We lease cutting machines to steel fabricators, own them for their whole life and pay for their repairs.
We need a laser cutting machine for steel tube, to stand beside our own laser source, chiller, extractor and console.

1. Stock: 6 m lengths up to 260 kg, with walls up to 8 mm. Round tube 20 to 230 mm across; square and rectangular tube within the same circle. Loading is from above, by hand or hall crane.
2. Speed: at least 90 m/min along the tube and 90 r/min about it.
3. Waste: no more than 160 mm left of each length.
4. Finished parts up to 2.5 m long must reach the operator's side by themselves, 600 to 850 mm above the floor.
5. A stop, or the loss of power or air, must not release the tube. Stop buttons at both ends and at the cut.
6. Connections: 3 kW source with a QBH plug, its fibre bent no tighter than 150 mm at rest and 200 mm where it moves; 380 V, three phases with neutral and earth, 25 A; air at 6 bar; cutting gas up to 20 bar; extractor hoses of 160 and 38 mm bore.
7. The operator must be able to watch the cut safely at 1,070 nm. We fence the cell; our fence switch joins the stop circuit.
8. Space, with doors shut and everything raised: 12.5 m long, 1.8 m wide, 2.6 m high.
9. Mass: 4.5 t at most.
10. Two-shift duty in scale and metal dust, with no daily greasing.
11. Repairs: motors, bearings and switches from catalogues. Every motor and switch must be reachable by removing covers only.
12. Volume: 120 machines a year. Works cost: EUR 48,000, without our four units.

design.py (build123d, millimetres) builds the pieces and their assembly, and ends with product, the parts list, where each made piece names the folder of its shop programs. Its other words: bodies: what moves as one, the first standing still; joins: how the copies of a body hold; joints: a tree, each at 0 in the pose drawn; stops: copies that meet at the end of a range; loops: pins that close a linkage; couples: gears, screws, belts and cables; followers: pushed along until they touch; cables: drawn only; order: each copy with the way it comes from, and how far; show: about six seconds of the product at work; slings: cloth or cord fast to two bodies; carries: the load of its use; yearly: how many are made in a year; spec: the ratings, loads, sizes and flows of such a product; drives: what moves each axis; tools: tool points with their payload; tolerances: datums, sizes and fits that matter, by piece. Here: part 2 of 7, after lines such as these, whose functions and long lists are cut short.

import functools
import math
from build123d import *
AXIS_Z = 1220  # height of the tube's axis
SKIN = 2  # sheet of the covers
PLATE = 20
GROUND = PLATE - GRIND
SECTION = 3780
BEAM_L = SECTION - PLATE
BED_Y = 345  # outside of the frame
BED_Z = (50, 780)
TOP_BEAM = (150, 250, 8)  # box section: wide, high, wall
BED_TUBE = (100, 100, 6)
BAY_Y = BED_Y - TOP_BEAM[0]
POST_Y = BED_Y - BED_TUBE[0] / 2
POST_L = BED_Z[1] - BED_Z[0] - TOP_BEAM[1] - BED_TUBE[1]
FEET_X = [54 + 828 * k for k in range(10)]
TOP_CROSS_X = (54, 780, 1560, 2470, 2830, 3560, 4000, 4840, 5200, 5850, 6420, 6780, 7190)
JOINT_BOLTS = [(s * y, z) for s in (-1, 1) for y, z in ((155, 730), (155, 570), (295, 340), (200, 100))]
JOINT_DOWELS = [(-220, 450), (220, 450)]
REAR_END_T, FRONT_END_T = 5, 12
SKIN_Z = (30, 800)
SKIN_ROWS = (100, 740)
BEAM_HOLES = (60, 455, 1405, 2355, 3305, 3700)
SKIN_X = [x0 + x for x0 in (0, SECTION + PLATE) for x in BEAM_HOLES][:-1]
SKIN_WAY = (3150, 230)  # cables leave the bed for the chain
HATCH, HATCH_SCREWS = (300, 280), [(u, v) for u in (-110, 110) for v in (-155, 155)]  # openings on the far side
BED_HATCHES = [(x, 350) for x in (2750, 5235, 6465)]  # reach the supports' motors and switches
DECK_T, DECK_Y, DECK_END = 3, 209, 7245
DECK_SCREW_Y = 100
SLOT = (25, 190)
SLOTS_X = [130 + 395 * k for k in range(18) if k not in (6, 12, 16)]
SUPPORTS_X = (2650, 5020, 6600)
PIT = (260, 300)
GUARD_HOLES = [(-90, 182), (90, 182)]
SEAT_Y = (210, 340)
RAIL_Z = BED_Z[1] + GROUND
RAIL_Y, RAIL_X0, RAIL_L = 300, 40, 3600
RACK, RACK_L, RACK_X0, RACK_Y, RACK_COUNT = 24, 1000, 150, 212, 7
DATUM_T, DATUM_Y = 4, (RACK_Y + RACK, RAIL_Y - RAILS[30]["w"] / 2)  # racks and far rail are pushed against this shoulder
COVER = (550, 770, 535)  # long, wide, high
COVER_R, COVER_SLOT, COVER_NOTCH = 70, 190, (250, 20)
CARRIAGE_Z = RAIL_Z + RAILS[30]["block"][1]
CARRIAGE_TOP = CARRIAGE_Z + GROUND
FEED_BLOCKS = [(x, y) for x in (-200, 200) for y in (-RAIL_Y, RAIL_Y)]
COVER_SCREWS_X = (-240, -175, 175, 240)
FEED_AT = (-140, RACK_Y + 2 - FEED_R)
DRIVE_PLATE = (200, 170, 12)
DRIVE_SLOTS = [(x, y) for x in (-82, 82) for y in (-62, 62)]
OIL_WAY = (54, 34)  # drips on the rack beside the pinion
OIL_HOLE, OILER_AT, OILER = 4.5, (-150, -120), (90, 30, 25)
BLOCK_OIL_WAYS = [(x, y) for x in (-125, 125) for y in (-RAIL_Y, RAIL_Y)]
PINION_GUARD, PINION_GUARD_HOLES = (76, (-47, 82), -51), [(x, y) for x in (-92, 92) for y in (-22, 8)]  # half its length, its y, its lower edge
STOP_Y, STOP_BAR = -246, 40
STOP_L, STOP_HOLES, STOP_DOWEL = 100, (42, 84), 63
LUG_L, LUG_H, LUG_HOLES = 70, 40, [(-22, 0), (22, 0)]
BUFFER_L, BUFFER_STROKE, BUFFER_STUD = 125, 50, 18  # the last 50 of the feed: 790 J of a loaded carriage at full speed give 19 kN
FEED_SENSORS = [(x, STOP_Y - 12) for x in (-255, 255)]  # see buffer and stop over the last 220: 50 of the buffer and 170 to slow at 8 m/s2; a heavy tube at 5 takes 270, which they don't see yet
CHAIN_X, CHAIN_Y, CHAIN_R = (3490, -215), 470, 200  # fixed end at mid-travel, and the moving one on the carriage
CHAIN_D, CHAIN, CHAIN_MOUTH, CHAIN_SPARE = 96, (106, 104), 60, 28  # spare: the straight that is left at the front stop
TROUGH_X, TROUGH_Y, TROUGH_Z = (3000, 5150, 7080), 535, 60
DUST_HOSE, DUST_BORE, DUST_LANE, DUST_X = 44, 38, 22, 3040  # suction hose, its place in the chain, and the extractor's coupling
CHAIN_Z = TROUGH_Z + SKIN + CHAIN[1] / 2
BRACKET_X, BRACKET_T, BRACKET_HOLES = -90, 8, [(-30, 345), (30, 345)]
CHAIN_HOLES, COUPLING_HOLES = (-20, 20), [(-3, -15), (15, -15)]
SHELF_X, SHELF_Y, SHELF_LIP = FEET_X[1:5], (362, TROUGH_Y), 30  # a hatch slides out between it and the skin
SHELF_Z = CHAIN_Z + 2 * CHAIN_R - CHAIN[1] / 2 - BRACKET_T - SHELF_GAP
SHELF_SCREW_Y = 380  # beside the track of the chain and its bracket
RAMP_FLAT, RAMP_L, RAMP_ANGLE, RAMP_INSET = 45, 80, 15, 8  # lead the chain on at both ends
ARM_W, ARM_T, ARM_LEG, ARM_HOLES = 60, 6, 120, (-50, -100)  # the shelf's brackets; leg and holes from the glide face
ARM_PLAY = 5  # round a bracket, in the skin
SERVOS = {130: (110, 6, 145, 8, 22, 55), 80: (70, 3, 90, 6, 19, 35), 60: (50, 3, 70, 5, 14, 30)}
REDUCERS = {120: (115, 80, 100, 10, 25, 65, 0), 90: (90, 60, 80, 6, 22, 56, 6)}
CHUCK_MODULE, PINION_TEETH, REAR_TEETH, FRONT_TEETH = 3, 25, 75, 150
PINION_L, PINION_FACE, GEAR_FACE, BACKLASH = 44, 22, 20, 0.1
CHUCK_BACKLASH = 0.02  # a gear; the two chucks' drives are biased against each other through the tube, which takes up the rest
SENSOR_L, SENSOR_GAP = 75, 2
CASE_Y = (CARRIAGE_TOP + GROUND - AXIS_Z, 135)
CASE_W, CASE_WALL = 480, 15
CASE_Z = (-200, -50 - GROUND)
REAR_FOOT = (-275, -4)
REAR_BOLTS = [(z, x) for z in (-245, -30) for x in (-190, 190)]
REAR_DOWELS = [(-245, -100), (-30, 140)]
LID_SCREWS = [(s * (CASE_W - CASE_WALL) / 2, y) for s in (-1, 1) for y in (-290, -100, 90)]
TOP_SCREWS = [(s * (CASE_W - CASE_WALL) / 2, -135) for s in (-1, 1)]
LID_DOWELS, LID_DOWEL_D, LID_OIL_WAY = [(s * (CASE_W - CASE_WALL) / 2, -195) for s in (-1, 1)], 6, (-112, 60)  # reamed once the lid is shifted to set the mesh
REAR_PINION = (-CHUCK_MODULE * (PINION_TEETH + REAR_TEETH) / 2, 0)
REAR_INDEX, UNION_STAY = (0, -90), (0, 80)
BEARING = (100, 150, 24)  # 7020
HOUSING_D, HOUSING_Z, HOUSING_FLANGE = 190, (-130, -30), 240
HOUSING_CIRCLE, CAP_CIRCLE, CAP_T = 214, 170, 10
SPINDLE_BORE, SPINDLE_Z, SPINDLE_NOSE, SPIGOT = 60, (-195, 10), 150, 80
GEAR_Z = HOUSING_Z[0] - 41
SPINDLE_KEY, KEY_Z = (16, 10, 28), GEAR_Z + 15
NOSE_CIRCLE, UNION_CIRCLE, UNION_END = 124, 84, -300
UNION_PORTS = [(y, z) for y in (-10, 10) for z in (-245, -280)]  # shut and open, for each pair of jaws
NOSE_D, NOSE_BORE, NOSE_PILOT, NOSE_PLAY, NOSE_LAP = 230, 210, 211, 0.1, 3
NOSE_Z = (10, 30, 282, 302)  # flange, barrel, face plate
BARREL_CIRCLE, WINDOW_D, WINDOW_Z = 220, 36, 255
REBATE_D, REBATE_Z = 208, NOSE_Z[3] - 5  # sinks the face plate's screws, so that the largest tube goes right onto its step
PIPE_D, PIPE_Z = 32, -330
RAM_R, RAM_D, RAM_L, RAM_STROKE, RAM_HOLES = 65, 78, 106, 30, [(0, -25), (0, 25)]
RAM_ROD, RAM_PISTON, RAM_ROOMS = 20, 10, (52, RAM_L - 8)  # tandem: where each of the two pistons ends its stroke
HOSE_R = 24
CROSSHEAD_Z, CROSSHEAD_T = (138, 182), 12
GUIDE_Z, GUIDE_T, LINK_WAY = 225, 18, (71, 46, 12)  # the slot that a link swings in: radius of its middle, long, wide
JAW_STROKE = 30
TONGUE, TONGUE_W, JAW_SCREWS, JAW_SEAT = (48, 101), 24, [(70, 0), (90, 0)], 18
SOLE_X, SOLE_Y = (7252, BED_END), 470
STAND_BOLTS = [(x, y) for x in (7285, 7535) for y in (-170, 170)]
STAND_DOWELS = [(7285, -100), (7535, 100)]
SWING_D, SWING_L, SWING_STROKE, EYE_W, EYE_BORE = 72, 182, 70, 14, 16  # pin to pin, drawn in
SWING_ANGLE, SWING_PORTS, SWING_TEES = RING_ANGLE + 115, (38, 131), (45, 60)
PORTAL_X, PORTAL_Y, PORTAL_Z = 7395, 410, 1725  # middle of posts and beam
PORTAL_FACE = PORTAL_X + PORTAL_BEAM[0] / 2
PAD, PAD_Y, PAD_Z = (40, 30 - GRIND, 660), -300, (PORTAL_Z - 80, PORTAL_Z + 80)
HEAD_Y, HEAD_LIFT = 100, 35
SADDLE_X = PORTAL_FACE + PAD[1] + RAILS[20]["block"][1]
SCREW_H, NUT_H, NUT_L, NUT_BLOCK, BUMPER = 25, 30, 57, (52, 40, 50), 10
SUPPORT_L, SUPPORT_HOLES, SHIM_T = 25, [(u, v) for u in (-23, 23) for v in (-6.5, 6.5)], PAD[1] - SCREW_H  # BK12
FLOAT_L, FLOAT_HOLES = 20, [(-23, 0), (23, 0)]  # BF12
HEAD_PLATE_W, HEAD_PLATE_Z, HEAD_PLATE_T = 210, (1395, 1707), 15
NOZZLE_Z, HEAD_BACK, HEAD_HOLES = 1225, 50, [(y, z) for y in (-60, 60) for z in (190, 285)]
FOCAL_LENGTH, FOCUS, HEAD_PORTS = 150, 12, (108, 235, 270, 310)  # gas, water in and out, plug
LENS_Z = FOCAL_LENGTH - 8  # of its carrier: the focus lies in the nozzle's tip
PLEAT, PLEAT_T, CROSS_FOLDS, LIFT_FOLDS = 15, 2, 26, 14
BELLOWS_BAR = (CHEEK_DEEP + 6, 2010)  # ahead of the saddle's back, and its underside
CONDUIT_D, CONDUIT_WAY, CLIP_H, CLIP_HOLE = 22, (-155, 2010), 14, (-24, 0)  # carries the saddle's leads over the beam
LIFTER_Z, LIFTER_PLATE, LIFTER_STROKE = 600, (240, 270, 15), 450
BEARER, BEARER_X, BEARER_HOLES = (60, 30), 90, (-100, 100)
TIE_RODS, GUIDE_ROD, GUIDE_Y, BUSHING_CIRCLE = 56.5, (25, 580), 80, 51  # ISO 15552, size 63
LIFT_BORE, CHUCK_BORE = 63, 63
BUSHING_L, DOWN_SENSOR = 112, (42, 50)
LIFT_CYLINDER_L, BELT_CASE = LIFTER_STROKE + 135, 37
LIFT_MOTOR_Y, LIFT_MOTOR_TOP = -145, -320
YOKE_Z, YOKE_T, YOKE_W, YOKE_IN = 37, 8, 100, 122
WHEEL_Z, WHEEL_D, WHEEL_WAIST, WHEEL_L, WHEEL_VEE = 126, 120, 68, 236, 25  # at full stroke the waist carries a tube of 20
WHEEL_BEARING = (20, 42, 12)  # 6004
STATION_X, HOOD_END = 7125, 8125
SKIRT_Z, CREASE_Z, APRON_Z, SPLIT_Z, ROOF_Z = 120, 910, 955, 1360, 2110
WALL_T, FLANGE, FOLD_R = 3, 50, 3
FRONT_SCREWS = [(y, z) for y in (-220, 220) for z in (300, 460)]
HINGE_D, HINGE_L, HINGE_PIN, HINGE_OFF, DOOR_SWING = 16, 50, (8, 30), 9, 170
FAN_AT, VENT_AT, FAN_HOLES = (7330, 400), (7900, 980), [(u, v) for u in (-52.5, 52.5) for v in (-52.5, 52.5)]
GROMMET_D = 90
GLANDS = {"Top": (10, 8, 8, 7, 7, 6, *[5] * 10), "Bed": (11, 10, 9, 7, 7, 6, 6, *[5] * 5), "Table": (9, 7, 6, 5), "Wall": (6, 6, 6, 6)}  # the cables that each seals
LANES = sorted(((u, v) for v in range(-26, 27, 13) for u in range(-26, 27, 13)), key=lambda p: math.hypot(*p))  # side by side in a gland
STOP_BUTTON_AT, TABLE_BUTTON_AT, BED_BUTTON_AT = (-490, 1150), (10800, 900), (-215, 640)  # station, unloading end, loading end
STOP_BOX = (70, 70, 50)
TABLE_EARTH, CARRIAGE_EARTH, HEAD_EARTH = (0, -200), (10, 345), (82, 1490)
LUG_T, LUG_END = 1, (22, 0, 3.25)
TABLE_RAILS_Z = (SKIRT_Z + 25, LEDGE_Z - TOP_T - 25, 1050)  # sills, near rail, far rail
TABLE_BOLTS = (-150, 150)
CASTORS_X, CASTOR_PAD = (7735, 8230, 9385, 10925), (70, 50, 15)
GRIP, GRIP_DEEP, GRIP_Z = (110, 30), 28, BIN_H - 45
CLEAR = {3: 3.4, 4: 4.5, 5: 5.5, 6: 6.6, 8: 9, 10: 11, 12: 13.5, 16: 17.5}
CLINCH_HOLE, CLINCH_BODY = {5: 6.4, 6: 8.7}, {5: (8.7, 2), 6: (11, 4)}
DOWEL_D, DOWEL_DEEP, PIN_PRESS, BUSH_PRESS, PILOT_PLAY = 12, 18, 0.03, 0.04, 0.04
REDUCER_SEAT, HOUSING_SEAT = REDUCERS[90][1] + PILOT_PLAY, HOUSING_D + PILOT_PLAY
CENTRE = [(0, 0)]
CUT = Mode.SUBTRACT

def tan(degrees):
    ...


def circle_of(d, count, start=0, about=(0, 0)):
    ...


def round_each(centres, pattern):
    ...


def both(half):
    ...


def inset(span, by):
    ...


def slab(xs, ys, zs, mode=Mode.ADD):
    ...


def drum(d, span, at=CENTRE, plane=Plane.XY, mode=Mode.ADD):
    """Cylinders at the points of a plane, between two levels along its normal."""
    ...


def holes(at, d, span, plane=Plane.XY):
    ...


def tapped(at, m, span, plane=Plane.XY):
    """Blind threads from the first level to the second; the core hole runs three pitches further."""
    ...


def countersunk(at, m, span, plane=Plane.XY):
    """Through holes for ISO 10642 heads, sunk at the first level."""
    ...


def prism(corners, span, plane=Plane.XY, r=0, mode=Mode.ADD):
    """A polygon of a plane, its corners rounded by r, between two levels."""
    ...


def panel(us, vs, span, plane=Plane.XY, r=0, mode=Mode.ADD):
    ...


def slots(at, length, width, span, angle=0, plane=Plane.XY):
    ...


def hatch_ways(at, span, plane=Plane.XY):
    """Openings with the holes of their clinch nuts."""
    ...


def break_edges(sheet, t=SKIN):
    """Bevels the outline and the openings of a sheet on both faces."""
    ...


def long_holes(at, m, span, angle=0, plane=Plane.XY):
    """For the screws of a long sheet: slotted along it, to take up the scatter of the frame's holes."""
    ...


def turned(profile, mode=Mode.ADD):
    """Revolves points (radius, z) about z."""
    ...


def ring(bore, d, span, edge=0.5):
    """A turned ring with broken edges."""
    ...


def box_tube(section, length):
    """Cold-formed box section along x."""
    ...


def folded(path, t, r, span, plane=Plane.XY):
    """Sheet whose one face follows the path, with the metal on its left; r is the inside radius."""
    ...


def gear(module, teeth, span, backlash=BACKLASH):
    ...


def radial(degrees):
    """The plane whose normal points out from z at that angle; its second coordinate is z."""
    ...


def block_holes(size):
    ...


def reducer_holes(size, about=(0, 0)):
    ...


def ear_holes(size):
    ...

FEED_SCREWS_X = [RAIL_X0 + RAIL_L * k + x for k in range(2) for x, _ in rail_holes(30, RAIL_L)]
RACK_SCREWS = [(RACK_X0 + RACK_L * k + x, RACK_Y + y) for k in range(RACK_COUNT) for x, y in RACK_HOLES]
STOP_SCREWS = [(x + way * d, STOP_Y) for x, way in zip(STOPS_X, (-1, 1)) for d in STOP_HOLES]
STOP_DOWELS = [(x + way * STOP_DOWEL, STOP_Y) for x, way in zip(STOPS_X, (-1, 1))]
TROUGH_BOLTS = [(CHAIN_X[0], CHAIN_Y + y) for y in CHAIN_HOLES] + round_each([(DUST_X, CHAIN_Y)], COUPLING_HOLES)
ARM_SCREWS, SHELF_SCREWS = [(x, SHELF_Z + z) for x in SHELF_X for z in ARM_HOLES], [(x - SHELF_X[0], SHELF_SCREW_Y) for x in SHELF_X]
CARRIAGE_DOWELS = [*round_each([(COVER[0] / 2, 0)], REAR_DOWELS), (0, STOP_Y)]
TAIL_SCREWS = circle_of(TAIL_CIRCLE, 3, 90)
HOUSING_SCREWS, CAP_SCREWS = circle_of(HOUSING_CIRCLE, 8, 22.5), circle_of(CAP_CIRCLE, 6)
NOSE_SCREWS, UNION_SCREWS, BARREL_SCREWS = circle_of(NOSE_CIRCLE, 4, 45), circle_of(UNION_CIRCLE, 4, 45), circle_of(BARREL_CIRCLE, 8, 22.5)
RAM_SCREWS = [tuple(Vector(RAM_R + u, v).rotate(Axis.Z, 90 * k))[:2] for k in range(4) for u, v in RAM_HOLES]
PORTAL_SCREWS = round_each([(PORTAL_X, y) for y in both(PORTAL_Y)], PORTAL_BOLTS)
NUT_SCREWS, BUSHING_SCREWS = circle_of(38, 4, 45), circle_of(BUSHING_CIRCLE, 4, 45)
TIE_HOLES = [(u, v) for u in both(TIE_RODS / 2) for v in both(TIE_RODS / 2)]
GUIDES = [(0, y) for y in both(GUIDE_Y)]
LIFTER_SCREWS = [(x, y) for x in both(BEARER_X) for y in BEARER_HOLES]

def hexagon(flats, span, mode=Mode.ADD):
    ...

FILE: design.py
def make_sleeve(bore, d, length):
    """A plain bush, seal ring, collar or buffer ring."""
    with BuildPart() as part:
        ring(bore, d, (0, length), 0.2)
    return part.part


def make_screw_nut():
    with BuildPart() as part:
        panel(both(9.5), both(9.5), (0, 8), r=3)
        holes(CENTRE, 12, (0, 8))
    return part.part


def make_earth_lug():
    with BuildPart() as part:
        drum(12, (0, LUG_T))
        slab((0, 14), both(2.5), (0, LUG_T))
        drum(6, (10, LUG_END[0]), [LUG_END[1:]], Plane.YZ)
        holes(CENTRE, 6.4, (0, LUG_T))
    return part.part


def make_lock_nut():
    with BuildPart() as part:
        turned([(50, 0), (60, 0), (65, 5), (65, 20), (50, 20)])
        holes([(0, 12)], 10, (60, 70), radial(45))  # screw of the locking insert
        for k in range(4):
            panel((-5, 5), (0, 20), (61, 70), radial(90 * k), mode=CUT)
    return part.part


def make_key():
    w, h, length = SPINDLE_KEY
    with BuildPart() as part:
        with BuildSketch():
            SlotOverall(length, w, rotation=90)
        extrude(amount=h)
    return part.part


def make_union_rotor():
    with BuildPart() as part:
        drum(98, (SPINDLE_Z[0] - 12, SPINDLE_Z[0]))
        drum(52, (UNION_END, SPINDLE_Z[0]))
        drum(58, (-270, -250))
        holes(CENTRE, PIPE_D + 1, (UNION_END, 0))
        holes(UNION_SCREWS, CLEAR[6], (SPINDLE_Z[0] - 12, 0))
    return part.part


def make_union_body():
    lid = CASE_Z[0] - CASE_WALL
    with BuildPart() as part:
        drum(70, (UNION_END, lid - 5))
        slab((-12, 12), (0, UNION_STAY[1] + 12), (lid - 13, lid - 5))  # torque stay
        drum(22, (lid - 13, lid), [UNION_STAY])
        drum(14, (0, 52), UNION_PORTS, Plane.YZ)
        holes(TAIL_SCREWS, 4, (UNION_END, UNION_END + 10))
        holes([UNION_STAY], CLEAR[8], (lid - 13, lid))
        holes(CENTRE, 52.1, (UNION_END, lid))
        holes(CENTRE, 58.5, (-270.05, -249.95))
    return part.part


def piston_room(rod, stroke, front, nose, bore=CHUCK_BORE, t=12):
    """The bore of a cylinder whose piston ends its stroke at z = front."""
    holes(CENTRE, bore + 0.1, (front - stroke - t, front))
    holes(CENTRE, rod + 0.06, (front, nose))


def piston(rod, stroke, front, end, bore=CHUCK_BORE, t=12):
    drum(bore, (front - stroke - t, front - stroke))
    drum(rod, (front - stroke, end))


def make_ram():
    """Two rooms in a row, joined by ways in the wall: both pistons work in both directions."""
    with BuildPart() as part:
        drum(RAM_D, (0, RAM_L))
        for front in RAM_ROOMS:
            piston_room(RAM_ROD, RAM_STROKE, front, RAM_L, t=RAM_PISTON)
        holes(RAM_HOLES, 6, (0, 11))
    return part.part


def make_ram_rod():
    end = CROSSHEAD_Z[0] - NOSE_Z[1]
    with BuildPart() as part:
        for front in RAM_ROOMS:
            piston(RAM_ROD, RAM_STROKE, front, end, t=RAM_PISTON)
        holes(CENTRE, 10, (end - 16, end))
    return part.part


def make_swing_cylinder():
    """The rear eye lies at the origin, its bore along y."""
    with BuildPart() as part:
        drum(SWING_D, (27, 142))
        slab((-43, 0), both(10), inset(SWING_PORTS, -8))  # double pilot check valve
        slab((-11, 11), both(EYE_W / 2), (0, 27))
        drum(22, both(EYE_W / 2), plane=Plane.XZ)
        drum(12, (-45, 0), [(0, z) for z in SWING_PORTS], Plane.YZ)
        holes(CENTRE, EYE_BORE, both(EYE_W), Plane.XZ)
        piston_room(16, SWING_STROKE, 124, 142)
    return part.part


def make_swing_rod():
    with BuildPart() as part:
        piston(16, SWING_STROKE, 124, SWING_L - 22)
        slab((-8, 8), both(EYE_W / 2), (SWING_L - 24, SWING_L))
        drum(22, both(EYE_W / 2), [(0, SWING_L)], Plane.XZ)
        holes([(0, SWING_L)], EYE_BORE, both(EYE_W), Plane.XZ)
    return part.part


def make_lift_cylinder():
    """Ball screw cylinder with the ISO 15552 face of size 63 on z = 0; a belt leads to the servo beside it."""
    foot = -LIFT_CYLINDER_L
    with BuildPart() as part:
        panel(both(36), both(36), (foot, 0), r=14)
        panel(both(37.5), both(37.5), (-30, 0), r=4)
        panel(both(42), (LIFT_MOTOR_Y - 42, 40), (foot, foot + BELT_CASE), r=8)
        panel(both(55), (LIFT_MOTOR_Y - 40, LIFT_MOTOR_Y + 40), (foot + BELT_CASE, LIFT_MOTOR_TOP), r=8)  # motor, brake and drive
        drum(45, (0, 20))
        piston_room(32, LIFTER_STROKE, -47, 20, LIFT_BORE)
        holes(TIE_HOLES, 8, (-16, 0))
    return part.part


def make_lift_rod():
    with BuildPart() as part:
        piston(32, LIFTER_STROKE, -47, YOKE_Z, LIFT_BORE)
        drum(16, (YOKE_Z, YOKE_Z + 32))
    return part.part


def make_linear_bushing():
    with BuildPart() as part:
        drum(62, (0, 8))
        drum(40, (8 - BUSHING_L, 0))
        holes(CENTRE, GUIDE_ROD[0] + 0.04, (-BUSHING_L, 8))
        holes(BUSHING_SCREWS, CLEAR[5], (0, 8))
    return part.part


def make_ball_screw(thread, tail):
    """The thread starts at z = 0; the fixed journal and the motor's end lie beyond it."""
    with BuildPart() as part:
        drum(10, (-FLOAT_L, 0))
        drum(16, (0, thread))
        drum(12, (thread, thread + SUPPORT_L + 10))
        drum(10, (thread, thread + tail))
    return part.part


def make_ball_nut():
    """The flange bears on z = 20, the end of its bracket."""
    with BuildPart() as part:
        drum(48, (20, 30))
        slab(both(30), both(20), (20, 30), Mode.INTERSECT)
        drum(28, (30 - NUT_L, 20))
        holes(CENTRE, 16.06, (-NUT_L, 30))
        holes(NUT_SCREWS, CLEAR[5], (20, 30))
    return part.part


def make_screw_support(bore, length, screws):
    with BuildPart() as part:
        slab(both(30), (-SCREW_H, 7.5), both(length / 2))
        slab(both(17), (0, 18), both(length / 2))
        holes(CENTRE, bore + 0.04, both(length))
        holes(screws, CLEAR[6], both(SCREW_H), Plane.XZ)
    return part.part


def make_coupling(size):
    """From the screw's end at z = 0 toward the servo."""
    with BuildPart() as part:
        ring(10, size / 2 + 2, (-15, 20), 1)
        holes(CENTRE, SERVOS[size][4], (2, 20))
        holes(CENTRE, 10, (-15, 2))
    return part.part


def make_cutting_head():
    """The nozzle's tip lies at the origin, the mounting face on the -x side."""
    with BuildPart() as part:
        turned([(0, 34), (17, 34), (17, 50), (15, 52), (15, 60), (26, 86), (30, 88), (30, 100), (0, 100)])  # sensor cone and lock ring
        panel(both(38), both(40), (100, 150), r=4)
        slab((38, 46), both(30), (114, 128))  # window drawer
        panel((8 - HEAD_BACK, 45), both(48), (150, 330), r=6)
        slab((-HEAD_BACK, 9 - HEAD_BACK), both(48), (175, 300))
        slab((-HEAD_BACK, 8 - HEAD_BACK), both(70), (175, 300))
        slab((45, 62), both(34), (200, 315))  # focus motor and driver
        turned([(0, 330), (30, 330), (30, 372), (22, 380), (22, 410), (0, 410)])  # collimator and QBH socket
        drum(14, (0, 64), [(z, 15) for z in HEAD_PORTS], Plane.ZX)
        holes(HEAD_HOLES, CLEAR[6], (-HEAD_BACK, 8 - HEAD_BACK), Plane.YZ)
        holes([(HEAD_PORTS[0], 15)], 8, (0, 64), Plane.ZX)  # cutting gas
        holes(CENTRE, 14, (34, 100))
        holes(CENTRE, 27, (100, 380))
        holes(CENTRE, 22, (34, 42))
        holes(CENTRE, 40.06, (LENS_Z - FOCUS, LENS_Z + FOCUS + 40))
        holes(CENTRE, 20, (380, 410))
    return part.part


def make_lens_carrier():
    with BuildPart() as part:
        turned([(0, 4), (13.5, 6), (13.5, 0), (20, 0), (20, 40), (13.5, 40), (13.5, 10), (0, 12)])
    return part.part


def make_ceramic_ring():
    with BuildPart() as part:
        turned([(5.5, 16), (10, 16), (14, 26), (14, 34), (11, 34), (11, 42), (5.5, 42)])
    return part.part


def make_nozzle():
    with BuildPart() as part:
        turned([(0.75, 0), (2, 0), (7.5, 12), (7.5, 16), (5.5, 16), (5.5, 22), (4, 22), (0.75, 3)])
    return part.part


def make_fibre_plug():
    with BuildPart() as part:
        turned([(0, 382), (10, 382), (10, 410), (17, 410), (17, 470), (12, 480), (8, 530), (0, 530)])
    return part.part


def make_sensor():
    """The sensing face lies on z = 0, the barrel above it."""
    with BuildPart() as part:
        drum(12, (0, SENSOR_L))
        drum(8, (SENSOR_L, SENSOR_L + 6))
    return part.part


def make_buffer():
    """Hydraulic: its tail bears on z = 0, and its front is the dead stop."""
    with BuildPart() as part:
        panel(both(STOP_BAR / 2), both(STOP_BAR / 2), (0, BUFFER_L), r=2)
        drum(16, (-BUFFER_STUD, 0))
        piston_room(12, BUFFER_STROKE, BUFFER_L - 20, BUFFER_L, 28)
        holes(CENTRE, 29, (BUFFER_L - 9, BUFFER_L))
    return part.part


def make_buffer_plunger():
    end = BUFFER_L + BUFFER_STROKE
    with BuildPart() as part:
        piston(12, 0, BUFFER_L - 20, end, 28)
        drum(28, (end - 8, end))
    return part.part


def make_foot():
    with BuildPart() as part:
        turned([(0, 0), (70, 0), (70, 8), (30, 12), (10, 12), (10, 85), (0, 85)])
        hexagon(30, (12, 19))
    return part.part


def make_castor():
    top = SKIRT_Z - CASTOR_PAD[2]
    with BuildPart() as part:
        drum(74, (top - 14, top))
        prism([(-40, 30), (-10, 16), (34, 16), (34, top - 14), (-30, top - 14), (-40, 60)], both(30), Plane.XZ, 6)
        drum(50, both(16), [(-24, 25)], Plane.XZ)  # wheel
        drum(46, (0, 16), [(12, 0)])  # levelling pad
        drum(12, (top, top + 13))
        holes([(4, 58)], 24, both(30), Plane.XZ)  # window to the levelling wheel
    return part.part


def make_air_fitting():
    with BuildPart() as part:
        drum(10, (-7, 0))
        hexagon(13, (0, 6))
        drum(12, (6, 18))
        holes(CENTRE, 5, (-7, 18))
    return part.part


def make_grommet(t, d=GROMMET_D):
    r = d / 2
    with BuildPart() as part:
        turned([(r - 4, -3), (r + 1.5, -3), (r + 1.5, 0), (r, 0), (r, t), (r + 5, t), (r + 5, t + 3), (r - 4, t + 3)])
    return part.part


def make_gland(name, t=SKIN):
    """A closed grommet with a tight hole for each cable."""
    with BuildPart() as part:
        add(make_grommet(t))
        drum(GROMMET_D - 4, (0, t + 3))
        for lane, d in zip(LANES, GLANDS[name]):
            holes([lane], d, (0, t + 3))
    return part.part


def bellows(length, folds, section):
    """Pleats along z; section gives the cloth's outline at a depth of the pleat."""
    with BuildPart() as part:
        for k in range(2 * folds + 1):
            with BuildSketch(Plane.XY.offset(length * k / (2 * folds))):
                Polygon(*section((PLEAT - PLEAT_T) * (k % 2)), align=None)
        loft(ruled=True)
    return part.part


def make_cross_bellows(length):
    """Wraps both rails and the screw; x = 0 is the face of the beam."""

    def section(depth):
        a, h, t = SADDLE_X - PORTAL_FACE + 2 + depth, PAD_Z[1] - PORTAL_Z + PAD[0] / 2 + 4 + depth, PLEAT_T
        return [(1, -h - t), (a + t, -h - t), (a + t, h + t), (1, h + t), (1, h), (a, h), (a, -h), (1, -h)]

    return bellows(length, CROSS_FOLDS, section)


def make_lift_bellows():
    def section(depth):
        w = HEAD_PLATE_W / 2
        return [(depth, -w), (depth + PLEAT_T, -w), (depth + PLEAT_T, w), (depth, w)]

    return bellows(BELLOWS_BAR[1] - HEAD_PLATE_Z[1] - HEAD_LIFT, LIFT_FOLDS, section)


def make_conduit_clip():
    with BuildPart() as part:
        slab((CLIP_HOLE[0] - 8, 0), both(10), (0, 4))
        panel(both(CLIP_H), (0, 2 * CLIP_H), both(10), Plane.XZ, 3)
        holes([(0, CLIP_H)], CONDUIT_D, both(10), Plane.XZ)
        holes([CLIP_HOLE], CLEAR[5], (0, 4))
    return part.part


def make_hinge_pin():
    with BuildPart() as part:
        drum(HINGE_D, (-HINGE_L, 0))
        slab(both(3), (-HINGE_OFF, 0), (-HINGE_L, -1))
        drum(HINGE_PIN[0] - 0.1, (0, HINGE_PIN[1]))
    return part.part


def make_hinge_socket():
    with BuildPart() as part:
        drum(HINGE_D, (0, HINGE_L))
        slab((0, HINGE_OFF), both(3), (1, HINGE_L))
        holes(CENTRE, HINGE_PIN[0], (0, HINGE_PIN[1] + 2))
    return part.part


def make_drawer_grip():
    """A cup that closes the front hand hold against sparks, with room for the fingers behind its upper edge."""
    us, vs = both(GRIP[0] / 2 + 5), (-GRIP[1] / 2 - 3, GRIP[1] / 2 + 22)
    with BuildPart() as part:
        panel(us, vs, (-GRIP_DEEP, 0), r=8)
        panel(inset(us, 1.5), inset(vs, 1.5), (1.5 - GRIP_DEEP, 0), r=6.5, mode=CUT)
    return part.part


def make_unit(size, ribs=0):
    """A cased unit on two mounting ears, with a terminal strip at top and bottom; ribs counts the grooves between fins or valve slices."""
    w, h, d = size
    with BuildPart() as part:
        slab(both(min(w / 2, 20)), both(h / 2 + 16), (0, 3))
        panel(both(w / 2), both(h / 2), (0, d - 10), r=3)
        slab(both(w / 2 - 3), both(h / 2 - 18), (0, d))
        for k in range(ribs):
            x = w * ((k + 1) / (ribs + 1) - 0.5)
            slab((x - 1.5, x + 1.5), both(h / 2 - 18), (d - 6, d), CUT)
        holes(ear_holes(size), CLEAR[5], (0, 3))
    return part.part


def make_mushroom():
    with BuildPart() as part:
        turned([(0, 0), (11, 0), (11, 14), (20, 16), (20, 22), (12, 28), (0, 29)])
    return part.part


def make_fan():
    with BuildPart() as part:
        panel(both(60), both(60), (0, 38), r=6)
        turned([(24, 0), (57, 0), (57, 34), (24, 34)], CUT)
        for k in range(12):
            slots(circle_of(80, 1, 30 * k), 32, 13, (34, 38), 30 * k)
        holes(FAN_HOLES, 5, (0, 14))
    return part.part


def make_vent_filter():
    with BuildPart() as part:
        panel(both(60), both(60), (0, 16), r=6)
        panel(both(45), both(45), (0, 13), r=4, mode=CUT)  # takes the mat
        slots([(0, 12 * k) for k in range(-3, 4)], 84, 8, (13, 16))
        holes(FAN_HOLES, 5, (0, 14))
    return part.part


def make_chain_end():
    """The chain leaves it along x; z = 0 is the chain's axis."""
    w, h = CHAIN
    with BuildPart() as part:
        slab((-15, CHAIN_MOUTH), both(w / 2), (-h / 2, 4 - h / 2))
        panel(both(w / 2), both(h / 2), (20, CHAIN_MOUTH), Plane.YZ, 3)
        holes(CENTRE, CHAIN_D - 1, (20, CHAIN_MOUTH), Plane.YZ)
        holes([(0, y) for y in CHAIN_HOLES], CLEAR[5], (-h, 0))
    return part.part


def make_dust_coupling():
    """Joins the suction hose to the extractor's; it stands like a chain end."""
    floor = -CHAIN[1] / 2
    with BuildPart() as part:
        slab((-12, 24), (-30, DUST_LANE + 26), (floor, floor + 4))
        panel((DUST_LANE - 26, DUST_LANE + 26), (floor, 26), (16, 24), Plane.YZ, 3)
        drum(DUST_BORE, (-20, 60), [(DUST_LANE, 0)], Plane.YZ)
        holes([(DUST_LANE, 0)], DUST_BORE - 4, (-20, 60), Plane.YZ)
        holes(COUPLING_HOLES, CLEAR[5], (floor, floor + 4))
    return part.part


# ---------------------------------------------------------------- Bed


def make_top_beam():
    with BuildPart() as part:
        box_tube(TOP_BEAM, BEAM_L)
        holes([(x, SKIN_ROWS[1] - BED_Z[1] + TOP_BEAM[1] / 2) for x in BEAM_HOLES], 6, (0, TOP_BEAM[0]), Plane.XZ)
    return part.part


def make_low_beam():
    with BuildPart() as part:
        box_tube(BED_TUBE, BEAM_L)
        holes([(x, 0) for x in BEAM_HOLES], 6, (0, BED_TUBE[0]), Plane.XZ)
        holes([(x, 0) for x in FEET_X if x < SECTION], 24, both(BED_TUBE[1]))  # clear the feet, vent the posts
    return part.part


def make_bed_post():
    with BuildPart() as part:
        box_tube(BED_TUBE, POST_L)
        holes([(SHELF_Z + z - BED_Z[0] - BED_TUBE[1], 0) for z in ARM_HOLES], 6, (-BED_TUBE[0], 0), Plane.XZ)  # for a shelf bracket; all posts are alike
    return part.part


def make_top_cross():
    with BuildPart() as part:
        box_tube(BED_TUBE, 2 * BAY_Y)
        holes([(BAY_Y + y, 0) for y in both(DECK_SCREW_Y)], 6, (0, BED_TUBE[1]))
    return part.part


def make_low_cross():
    with BuildPart() as part:
        box_tube(BED_TUBE, 2 * POST_Y - BED_TUBE[0])
        holes([(POST_Y / 2, 0)], 6.5, (-BED_TUBE[1], 0))  # vent
    return part.part


def make_foot_plate():
    with BuildPart() as part:
        slab(both(45), both(35), (0, PLATE))
        holes(CENTRE, 20, (0, PLATE))
    return part.part


def bed_section(t, window):
    panel(both(BED_Y), BED_Z, (0, t), r=10)
    panel(both(window[0]), window[1], (0, t), r=30, mode=CUT)


def make_joint_plate():
    with BuildPart() as part:
        bed_section(PLATE, (120, (165, 650)))
        holes(JOINT_BOLTS, CLEAR[16], (0, PLATE))
        holes(JOINT_DOWELS, DOWEL_D, (0, PLATE))
    return part.part


def make_rear_end_plate():
    with BuildPart() as part:
        bed_section(REAR_END_T, (170, (420, 670)))  # to clean the bed out
        holes(round_each([BED_BUTTON_AT], ear_holes(STOP_BOX)), 5, (0, REAR_END_T))
        break_edges(part, REAR_END_T)
    return part.part


def make_front_end_plate():
    with BuildPart() as part:
        bed_section(FRONT_END_T, (150, (230, 670)))
        holes(FRONT_SCREWS, 6, (0, FRONT_END_T))
        holes([(y, TABLE_RAILS_Z[0]) for y in TABLE_BOLTS], 12, (0, FRONT_END_T))
    return part.part


def seat(span, side):
    """The milled bar under a rail, from x = span[0]; the far one carries the rack too, the near one the stops."""

    def own(points):
        return [(x - span[0], y) for x, y in points if span[0] < x < span[1]]

    with BuildPart() as part:
        slab((0, span[1] - span[0]), [side * y for y in SEAT_Y], (0, GROUND))
        holes(own((x, side * RAIL_Y) for x in FEED_SCREWS_X), 8, (0, PLATE))
        holes(own(RACK_SCREWS if side > 0 else STOP_SCREWS), 6 if side > 0 else 10, (0, PLATE))
        if side < 0:
            holes(own(STOP_DOWELS), DOWEL_D, (0, PLATE))
        else:
            slab((0, span[1] - span[0]), DATUM_Y, (GROUND, GROUND + DATUM_T))
    return part.part


def make_rear_rail_seat():
    return seat((0, SECTION), -1)


def make_front_rail_seat():
    return seat((SECTION, DECK_END), -1)


def make_rear_rack_seat():
    return seat((0, SECTION), 1)


def make_front_rack_seat():
    return seat((SECTION, DECK_END), 1)


def make_sole_plate():
    with BuildPart() as part:
        panel((0, SOLE_X[1] - SOLE_X[0]), both(SOLE_Y), (0, GROUND), r=10)
        for points, d in ((STAND_BOLTS, 16), (STAND_DOWELS, DOWEL_D), (PORTAL_SCREWS, 12)):
            holes([(x - SOLE_X[0], y) for x, y in points], d, (0, PLATE))
    return part.part


def bearer(span, earth=None):
    with BuildPart() as part:
        slab(both(BEARER[0] / 2), span, (-BEARER[1], 0))
        if earth:
            tapped([earth], 6, (0, -14))
        holes([(0, y) for y in BEARER_HOLES], 10, (-BEARER[1], 0))
    return part.part


def make_bed_bearer():
    return bearer(both(BAY_Y))


def make_end_stop():
    with BuildPart() as part:
        slab((0, STOP_L), both(STOP_BAR / 2), (0, STOP_BAR))
        countersunk([(x, 0) for x in STOP_HOLES], 10, (STOP_BAR, 0))
        holes([(STOP_DOWEL, 0)], DOWEL_D, (0, STOP_BAR))
        tapped([(0, STOP_BAR / 2)], 16, (0, BUFFER_STUD + 3), Plane.YZ)
    return part.part


def skin(span, hatches=(), ways=(), brackets=()):
    with BuildPart() as part:
        panel((0, span[1] - span[0]), SKIN_Z, (0, SKIN), r=2)
        hatch_ways([(x - span[0], z) for x, z in hatches if span[0] < x < span[1]], (0, SKIN))
        for way in ways:
            holes([way], GROMMET_D, (0, SKIN))
        for x in brackets:
            panel([x + u for u in both(ARM_W / 2 + ARM_PLAY)], (SHELF_Z - ARM_LEG - ARM_PLAY, SHELF_Z - SKIN + ARM_PLAY), (0, SKIN), r=ARM_PLAY, mode=CUT)
        break_edges(part)
        long_holes([(x - span[0], z) for x in SKIN_X if span[0] < x < span[1] for z in SKIN_ROWS], 6, (0, SKIN))
    return part.part


def make_rear_skin():
    return skin((0, SECTION))


def make_far_skin():
    return skin((0, SECTION), BED_HATCHES, [SKIN_WAY], SHELF_X)


def make_front_skin():
    return skin((SECTION, STATION_X))


def make_far_front_skin():
    return skin((SECTION, STATION_X), BED_HATCHES)


def make_hatch():
    with BuildPart() as part:
        panel(both(HATCH[0] / 2 + 15), both(HATCH[1] / 2 + 30), (0, SKIN), r=15)
        holes(HATCH_SCREWS, CLEAR[6], (0, SKIN))
        break_edges(part)
    return part.part


def deck(span):
    def own(xs):
        return [(x - span[0], 0) for x in xs if span[0] < x < span[1]]

    with BuildPart() as part:
        panel((0, span[1] - span[0]), both(DECK_Y), (0, DECK_T), r=3)
        slots(own(SLOTS_X), SLOT[1], SLOT[0], (0, DECK_T), 90)
        for x, _ in own(SUPPORTS_X):
            panel((x - PIT[0] / 2, x + PIT[0] / 2), both(PIT[1] / 2), (0, DECK_T), r=3, mode=CUT)
            holes([(x + u, side * v) for u, v in GUARD_HOLES for side in (-1, 1)], CLINCH_HOLE[5], (0, DECK_T))
        break_edges(part, DECK_T)
        long_holes(round_each(own(TOP_CROSS_X), [(0, y) for y in both(DECK_SCREW_Y)]), 6, (0, DECK_T))
    return part.part


def make_rear_deck():
    return deck((0, SECTION))


def make_front_deck():
    return deck((SECTION, DECK_END))


def make_pit_guard():
    """Lines the far side of a pit; z = 0 is the top of the deck."""
    half, face = PIT[0] / 2 - 5, PIT[1] / 2 - 10
    with BuildPart() as part:
        folded([(DECK_Y - 4, DECK_T), (face, DECK_T), (face, -130)], DECK_T, 6, both(half), Plane.YZ)
        for side in (-1, 1):
            prism([(side * half, -40), (side * half, -130), (side * (half - 50), -130)], (-face - 5, 5 - face), Plane.XZ, mode=CUT)
        holes([(0, LIFTER_Z + WHEEL_Z - BED_Z[1] - DECK_T)], 36, (-face - 5, 5 - face), Plane.XZ)  # reaches the axle screw
        holes(GUARD_HOLES, CLEAR[5], (0, DECK_T))
        break_edges(part, DECK_T)
    return part.part


def trough(span):
    back = BED_Y + SKIN
    with BuildPart() as part:
        folded([(back, TROUGH_Z + 65), (back, TROUGH_Z), (TROUGH_Y, TROUGH_Z), (TROUGH_Y, TROUGH_Z + 25)], SKIN, FOLD_R, (0, span[1] - span[0]))
        break_edges(part)
        long_holes([(SKIN_ROWS[0], x - span[0]) for x in SKIN_X if span[0] < x < span[1]], 6, (back, back + SKIN), 90, Plane.YZ)
        if span[0] < CHAIN_X[0]:
            holes([(x - span[0], y) for x, y in TROUGH_BOLTS], CLEAR[5], (TROUGH_Z, TROUGH_Z + SKIN), Plane.ZX)
    return part.part


def make_rear_trough():
    return trough(TROUGH_X[:2])


def make_front_trough():
    return trough(TROUGH_X[1:])


def make_shelf_bracket():
    """Seats on a post, through the skin; z = 0 is the shelf's glide face."""
    with BuildPart() as part:
        folded([(SHELF_Y[1], -SKIN), (BED_Y, -SKIN), (BED_Y, -ARM_LEG)], ARM_T, 1.5 * ARM_T, both(ARM_W / 2), Plane.YZ)
        break_edges(part, ARM_T)
        long_holes([(0, z) for z in ARM_HOLES], 6, (-BED_Y - ARM_T, -BED_Y), 90, Plane.XZ)  # set the shelf's height
        holes([(0, SHELF_SCREW_Y)], 6, (-SKIN - ARM_T, -SKIN))
    return part.part


def make_glide_shelf():
    """z = 0 is the glide face, which is bare and in one length."""
    (near, far), length = SHELF_Y, SHELF_X[-1] - SHELF_X[0]
    (rear, front), drop = inset((0, length), -RAMP_FLAT), RAMP_L * tan(RAMP_ANGLE)
    with BuildPart() as part:
        folded([(near, SHELF_LIP - SKIN), (near, -SKIN), (far, -SKIN), (far, SHELF_LIP - SKIN)], SKIN, FOLD_R, (0, length), Plane.YZ)
        folded([(front + RAMP_L, -drop), (front, 0), (rear, 0), (rear - RAMP_L, -drop)], SKIN, FOLD_R, inset((-far, -near), RAMP_INSET), Plane.XZ)
        break_edges(part)
        long_holes(SHELF_SCREWS, 6, (-SKIN, 0))
    return part.part

# ---------------------------------------------------------------- Lifters


def make_lifter_plate():
    w, length, t = LIFTER_PLATE
    with BuildPart() as part:
        panel(both(w / 2), both(length / 2), (0, t), r=12)
        holes(CENTRE, 46, (0, t))
        holes(GUIDES, 40, (0, t))
        holes(round_each(GUIDES, BUSHING_SCREWS), 5, (0, t))
        holes(TIE_HOLES, CLEAR[8], (0, t))
        holes(LIFTER_SCREWS, CLEAR[10], (0, t))
        holes([DOWN_SENSOR], 12, (0, t))
    return part.part


def make_lifter_yoke():
    out, top = YOKE_IN + YOKE_T, WHEEL_Z + 28
    with BuildPart() as part:
        folded([(-out, top), (-out, YOKE_Z), (out, YOKE_Z), (out, top)], YOKE_T, 10, both(YOKE_W / 2), Plane.YZ)
        holes(CENTRE, 16.5, (0, WHEEL_Z))
        holes(GUIDES, CLEAR[10], (0, WHEEL_Z))
        holes([(0, WHEEL_Z)], CLEAR[8], both(out), Plane.XZ)
    return part.part


def make_guide_rod():
    with BuildPart() as part:
        drum(GUIDE_ROD[0], (-GUIDE_ROD[1], 0))
        tapped(CENTRE, 10, (0, -20))
    return part.part


def make_support_roller():
    end, seat_d, deep = WHEEL_L / 2, WHEEL_BEARING[1] - 0.08, WHEEL_BEARING[2]  # the bearings are pressed in, and shut in by the yoke
    outside = [(WHEEL_WAIST / 2, 4), (WHEEL_D / 2, 4 + (WHEEL_D - WHEEL_WAIST) / 2 / tan(WHEEL_VEE)), (WHEEL_D / 2, end - 2), (WHEEL_D / 2 - 2, end)]
    inside = [(seat_d / 2 + 0.5, end), (seat_d / 2, end - 0.5), (seat_d / 2, end - deep), (18, end - deep), (18, end - deep - 3), (12.5, end - deep - 3)]
    half = outside + inside
    with BuildPart() as part:
        turned([*half, *((r, -z) for r, z in half[::-1])])
    return part.part


def make_roller_axle():
    r, shoulder = (WHEEL_BEARING[0] - 0.02) / 2, WHEEL_L / 2 - WHEEL_BEARING[2]
    half = [(11.5, shoulder), (r, shoulder), (r, YOKE_IN - 0.5), (r - 0.5, YOKE_IN), (0, YOKE_IN)]
    with BuildPart() as part:
        turned([*half, *((q, -z) for q, z in half[::-1])])
        for side in (-1, 1):
            tapped(CENTRE, 8, (side * YOKE_IN, side * (YOKE_IN - 20)))
    return part.part


# ---------------------------------------------------------------- Carriage and its cover


def make_carriage_plate():
    side = COVER[1] / 2 - SKIN
    with BuildPart() as part:
        panel(both(COVER[0] / 2 - SKIN - 0.5), both(side), (0, GROUND), r=4)
        for points, d in (
            (round_each(FEED_BLOCKS, block_holes(30)), CLEAR[8]),
            (BLOCK_OIL_WAYS, 7),
            ([FEED_AT], 140),
            (round_each([FEED_AT], DRIVE_SLOTS), 10),
            (round_each([(COVER[0] / 2, 0)], REAR_BOLTS), 16),
            (CARRIAGE_DOWELS + FEED_SENSORS, 12),
            (round_each([(BRACKET_X, 0)], BRACKET_HOLES), 8),
            ([CARRIAGE_EARTH], 6),
            (round_each([FEED_AT], PINION_GUARD_HOLES) + round_each([OILER_AT], ear_holes(OILER)), 5),
        ):
            holes(points, d, (0, PLATE))
        countersunk(round_each([(0, STOP_Y)], LUG_HOLES), 10, (GROUND, 0))
        for way in (-1, 1):
            tapped([(x, PLATE / 2) for x in COVER_SCREWS_X], 6, (way * side, way * (side - 13)), Plane.XZ)
    return part.part


def make_drive_plate():
    w, length, t = DRIVE_PLATE
    with BuildPart() as part:
        panel(both(w / 2), both(length / 2), (0, t), r=10)
        holes(CENTRE, REDUCERS[120][1], (0, t))
        holes(reducer_holes(120), CLEAR[10], (0, t))
        holes([OIL_WAY], 4.5, (0, t))
        slots(DRIVE_SLOTS, 19, 12, (0, t), 90)  # set the mesh
    return part.part


def make_pinion_guard():
    """Hangs under the carriage, round the feed pinion and close over the rack."""
    half, (near, far), low = PINION_GUARD
    with BuildPart() as part:
        folded([(-half, far), (-half, near), (half, near), (half, far)], SKIN, FOLD_R, (low, -6))
        for side in (-1, 1):
            folded([(side * (half + 26), 0), (side * (half - SKIN), 0), (side * (half - SKIN), -6)][::side], SKIN, FOLD_R, (-18, 32), Plane.XZ)
        for end, top in ((far, RAIL_Z + DATUM_T), (RACK_Y + RACK + 4 - FEED_AT[1], RAIL_Z + RACK)):  # 4 clear of the shoulder and of the rack
            slab(both(half), (SEAT_Y[0] - FEED_AT[1] - 4, end), (low, top + 4 - CARRIAGE_Z), CUT)
        holes(PINION_GUARD_HOLES, CLEAR[5], (-SKIN, 0))
    return part.part


def make_guard_back():
    """Closes the pinion guard behind the rack."""
    with BuildPart() as part:
        panel(both(PINION_GUARD[0]), (RAIL_Z + DATUM_T + 4 - CARRIAGE_Z, -6), (0, SKIN))
    return part.part


def make_buffer_lug():
    with BuildPart() as part:
        slab(both(LUG_L / 2), both(STOP_BAR / 2), (-LUG_H, 0))
        tapped(LUG_HOLES, 10, (0, -23))
        holes(CENTRE, DOWEL_D, (-LUG_H, 0))
    return part.part


def make_chain_bracket():
    """z = 0 is the top of the carriage; the shelf trails, so that the chain's loop stays short of the cabinet."""
    t, shelf, web = BRACKET_T, CHAIN_Z + 2 * CHAIN_R - CHAIN[1] / 2 - CARRIAGE_TOP, CHAIN_Y - CHAIN[0] / 2 - 12
    trail = CHAIN_X[1] - BRACKET_X
    with BuildPart() as part:
        folded([(322, 0), (web - t, 0), (web - t, shelf - t), (CHAIN_Y + CHAIN[0] / 2, shelf - t)], t, 1.5 * t, (trail - 20, 50), Plane.YZ)
        prism([(-50, t), (trail - 20, t), (trail - 20, shelf + 70), (-50, -70)], (0, -TROUGH_Y), Plane.XZ, mode=CUT)
        holes(BRACKET_HOLES, CLEAR[8], (0, t))
        holes([(trail, CHAIN_Y + y) for y in CHAIN_HOLES], 5, (shelf - t, shelf))
    return part.part


def make_cover_shell():
    length, w, h = COVER
    with BuildPart() as part:
        folded([(w / 2, 0), (w / 2, h), (-w / 2, h), (-w / 2, 0)], SKIN, COVER_R - SKIN, both(length / 2 - SKIN))
        holes([(PLATE / 2, x) for x in COVER_SCREWS_X], CLEAR[6], both(w), Plane.YZ)
        panel(both(COVER_NOTCH[1]), both(COVER_NOTCH[0] / 2), both(w), Plane.YZ, 4, CUT)
        panel((-20, 100), (BRACKET_X - 60, BRACKET_X + 60), (0, w), Plane.YZ, 15, CUT)  # for the chain bracket and cables
        break_edges(part)
    return part.part


def cover_wall():
    _, w, h = COVER
    with BuildSketch() as outline:
        Rectangle(w, h, align=(Align.CENTER, Align.MIN))
        fillet(outline.vertices().group_by(Axis.Y)[-1], COVER_R)
    extrude(outline.sketch, SKIN)


def make_cover_front():
    middle = AXIS_Z - CARRIAGE_Z
    with BuildPart() as part:
        cover_wall()
        slots(CENTRE, 2 * middle + COVER_SLOT, COVER_SLOT, (0, SKIN), 90)
        break_edges(part)
    return part.part


def make_cover_back():
    with BuildPart() as part:
        cover_wall()
        holes([(0, AXIS_Z - CARRIAGE_Z)], DUST_HOSE + 8, (0, SKIN))  # for the dust hose
        slots([(x, 130 + 22 * k) for x in both(200) for k in range(8)], 160, 8, (0, SKIN))  # vents
        break_edges(part)
    return part.part


# ---------------------------------------------------------------- Rear chuck


def make_rear_foot():
    with BuildPart() as part:
        panel(REAR_FOOT, both(CASE_W / 2 + 5), (0, GROUND), r=8)
        holes(REAR_BOLTS, CLEAR[16], (0, PLATE))
        holes(REAR_DOWELS, DOWEL_D, (0, PLATE))
    return part.part


def make_rear_upright():
    with BuildPart() as part:
        panel(both(CASE_W / 2), CASE_Y, (0, GROUND))
        holes(CENTRE, HOUSING_SEAT, (0, PLATE))
        holes(HOUSING_SCREWS, 10, (0, PLATE))
    return part.part


def make_case_wall():
    with BuildPart() as part:
        panel(CASE_Z, CASE_Y, (0, CASE_WALL))
        tapped([(y, CASE_WALL / 2) for x, y in LID_SCREWS if x > 0], 8, (CASE_Z[0], CASE_Z[0] + 18), Plane.YZ)
        holes([(LID_DOWELS[0][1], CASE_WALL / 2)], LID_DOWEL_D, (CASE_Z[0], CASE_Z[0] + DOWEL_DEEP), Plane.YZ)
        tapped([(CASE_WALL / 2, TOP_SCREWS[0][1])], 5, (CASE_Y[1], CASE_Y[1] - 11), Plane.ZX)
    return part.part


def make_case_lid():
    with BuildPart() as part:
        panel(both(CASE_W / 2), (CASE_Y[0] + 18, CASE_Y[1]), (0, CASE_WALL), r=4)
        holes(CENTRE, 110, (0, CASE_WALL))
        holes([REAR_PINION], REDUCER_SEAT, (0, CASE_WALL))
        for points, d in ((reducer_holes(90, REAR_PINION), CLEAR[6]), (LID_SCREWS, CLEAR[8]), ([UNION_STAY], 8), ([REAR_INDEX], 12), (LID_DOWELS, LID_DOWEL_D), ([LID_OIL_WAY], OIL_HOLE)):
            holes(points, d, (0, CASE_WALL))
    return part.part


def make_case_top():
    with BuildPart() as part:
        panel(both(CASE_W / 2 + 3), (CASE_Z[0] - CASE_WALL, CASE_Z[1] + GROUND), (0, SKIN), r=4)
        holes(TOP_SCREWS, CLEAR[5], (0, SKIN))
    return part.part


def make_bearing_housing():
    """0.1 shorter than its bearings and spacer, so that the rear cap nips them."""
    a, b, r, o, f = HOUSING_Z[0] + 0.1, HOUSING_Z[1], BEARING[1] / 2, HOUSING_D / 2, HOUSING_FLANGE / 2
    with BuildPart() as part:
        turned([(r, a), (o - 1, a), (o, a + 1), (o, b - PLATE), (f, b - PLATE), (f, b - 1), (f - 1, b), (r + 1, b), (r, b - 1)])
        holes(HOUSING_SCREWS, CLEAR[10], (b - PLATE, b))
        tapped(CAP_SCREWS, 6, (a, a + 13))
        tapped(CAP_SCREWS, 6, (b, b - 13))
    return part.part


def make_bearing_cap():
    """Bears on the outer ring only, and closes to a narrow gap round the spindle."""
    o = HOUSING_D / 2
    with BuildPart() as part:
        turned([(56.5, 2), (69, 2), (69, 0), (o, 0), (o, CAP_T - 1), (o - 1, CAP_T), (56.5, CAP_T)])
        holes(CAP_SCREWS, CLEAR[6], (0, CAP_T))
    return part.part


def make_inner_spacer():
    with BuildPart() as part:
        ring(BEARING[0] + 0.2, 112, (HOUSING_Z[0] + BEARING[2], HOUSING_Z[1] - BEARING[2]))
    return part.part


def make_outer_spacer():
    with BuildPart() as part:
        ring(138, BEARING[1] - 0.2, (HOUSING_Z[0] + BEARING[2], HOUSING_Z[1] - BEARING[2]))
    return part.part


def make_spindle():
    (tail, face), i, r, f = SPINDLE_Z, SPINDLE_BORE / 2, BEARING[0] / 2, SPINDLE_NOSE / 2
    with BuildPart() as part:
        turned([(i, tail), (r - 1.5, tail), (r, tail + 1.5), (r, HOUSING_Z[1]), (56, HOUSING_Z[1]), (56, -12), (f, -12), (f, face), (SPIGOT / 2, face), (SPIGOT / 2, face + 4.5), (SPIGOT / 2 - 0.5, face + 5), (i, face + 5)])
        holes(NOSE_SCREWS, 12, (-12, face))
        tapped(UNION_SCREWS, 6, (tail, tail + 11))
        slots([(0, KEY_Z)], SPINDLE_KEY[2], SPINDLE_KEY[0], (r - 6, r), 90, Plane.YZ)
    return part.part


def make_rear_gear():
    length, r = HOUSING_Z[0] - GEAR_Z, BEARING[0] / 2
    with BuildPart() as part:
        gear(CHUCK_MODULE, REAR_TEETH, (0, GEAR_FACE), CHUCK_BACKLASH)
        drum(112, (GEAR_FACE, length))
        holes(CENTRE, 2 * r + 0.03, (0, length))
        slab((0, r + 4.3), both(SPINDLE_KEY[0] / 2), (0, length), CUT)
        holes([REAR_INDEX], 16, (0, GEAR_FACE))  # index mark
    return part.part


def make_chuck_pinion():
    shaft, _, key = REDUCERS[90][4:]
    hub = PINION_L - PINION_FACE
    with BuildPart() as part:
        gear(CHUCK_MODULE, PINION_TEETH, (hub, PINION_L), CHUCK_BACKLASH)
        drum(50, (0, hub))
        holes(CENTRE, shaft, (0, PINION_L))
        slab((0, shaft / 2 + 2.8), both(key / 2), (0, PINION_L), CUT)
        holes([(0, hub / 2)], 6, (0, 30), Plane.YZ)
    return part.part


def nose_spigot(face, way):
    """From the rim to the face: the pilot that enters the barrel in that direction."""
    r, shoulder = (NOSE_PILOT - NOSE_PLAY) / 2, face - way * NOSE_LAP
    return [(NOSE_D / 2, shoulder), (r, shoulder), (r, face - way * 0.5), (r - 0.5, face)]


def make_nose_flange():
    (a, b), i, o = NOSE_Z[:2], PIPE_D / 2 + 0.04, NOSE_D / 2
    with BuildPart() as part:
        turned([(i, a + 6), (SPIGOT / 2 + 0.02, a + 6), (SPIGOT / 2 + 0.02, a), (o - 2, a), (o, a + 2), *nose_spigot(b, 1), (i, b)])
        for points, d in ((NOSE_SCREWS, CLEAR[12]), (BARREL_SCREWS, 5.5), (circle_of(2 * HOSE_R, 4, 45), 8)):
            holes(points, d, (a, b))
        countersunk(RAM_SCREWS, 6, (a, b))
    return part.part


def make_nose_barrel():
    (a, b), i, p, o = inset(NOSE_Z[1:3], -NOSE_LAP), NOSE_BORE / 2, NOSE_PILOT / 2, NOSE_D / 2
    end = [(i, NOSE_LAP + 2), (p, NOSE_LAP + 1), (p, 0.3), (p + 0.3, 0), (o - 0.3, 0), (o, 0.3)]
    with BuildPart() as part:
        turned([*((r, a + z) for r, z in end), *((r, b - z) for r, z in end[::-1])])
        tapped(BARREL_SCREWS, 5, (a, a + 15))
        tapped(BARREL_SCREWS, 5, (b, b - 15))
        for k in range(4):
            holes([(0, WINDOW_Z)], WINDOW_D, (NOSE_BORE / 2 - 5, NOSE_D), radial(90 * k))  # to grease the links
            countersunk([(0, GUIDE_Z + GUIDE_T / 2)], 6, (NOSE_D / 2, NOSE_BORE / 2 - 5), radial(45 + 90 * k))
    return part.part


def make_jaw_plate():
    (a, b), o, r = NOSE_Z[2:], NOSE_D / 2, REBATE_D / 2
    with BuildPart() as part:
        turned([(12, a), *nose_spigot(a, -1)[::-1], (o, REBATE_Z - 0.3), (o - 0.3, REBATE_Z), (r, REBATE_Z), (r, b - 0.5), (r - 0.5, b), (12, b)])
        holes(BARREL_SCREWS, CLEAR[5], (a, b))
        for k in range(4):
            panel((TONGUE[0] - JAW_STROKE - 0.5, TONGUE[1] + 0.5), both(TONGUE_W / 2), (a, b), Plane.XY.rotated((0, 0, 90 * k)), 5.5, CUT)
    return part.part


def make_dust_pipe():
    with BuildPart() as part:
        drum(PIPE_D, (PIPE_Z, NOSE_Z[2] - 0.5))
        holes(CENTRE, PIPE_D - 4, (PIPE_Z, NOSE_Z[2]))
    return part.part
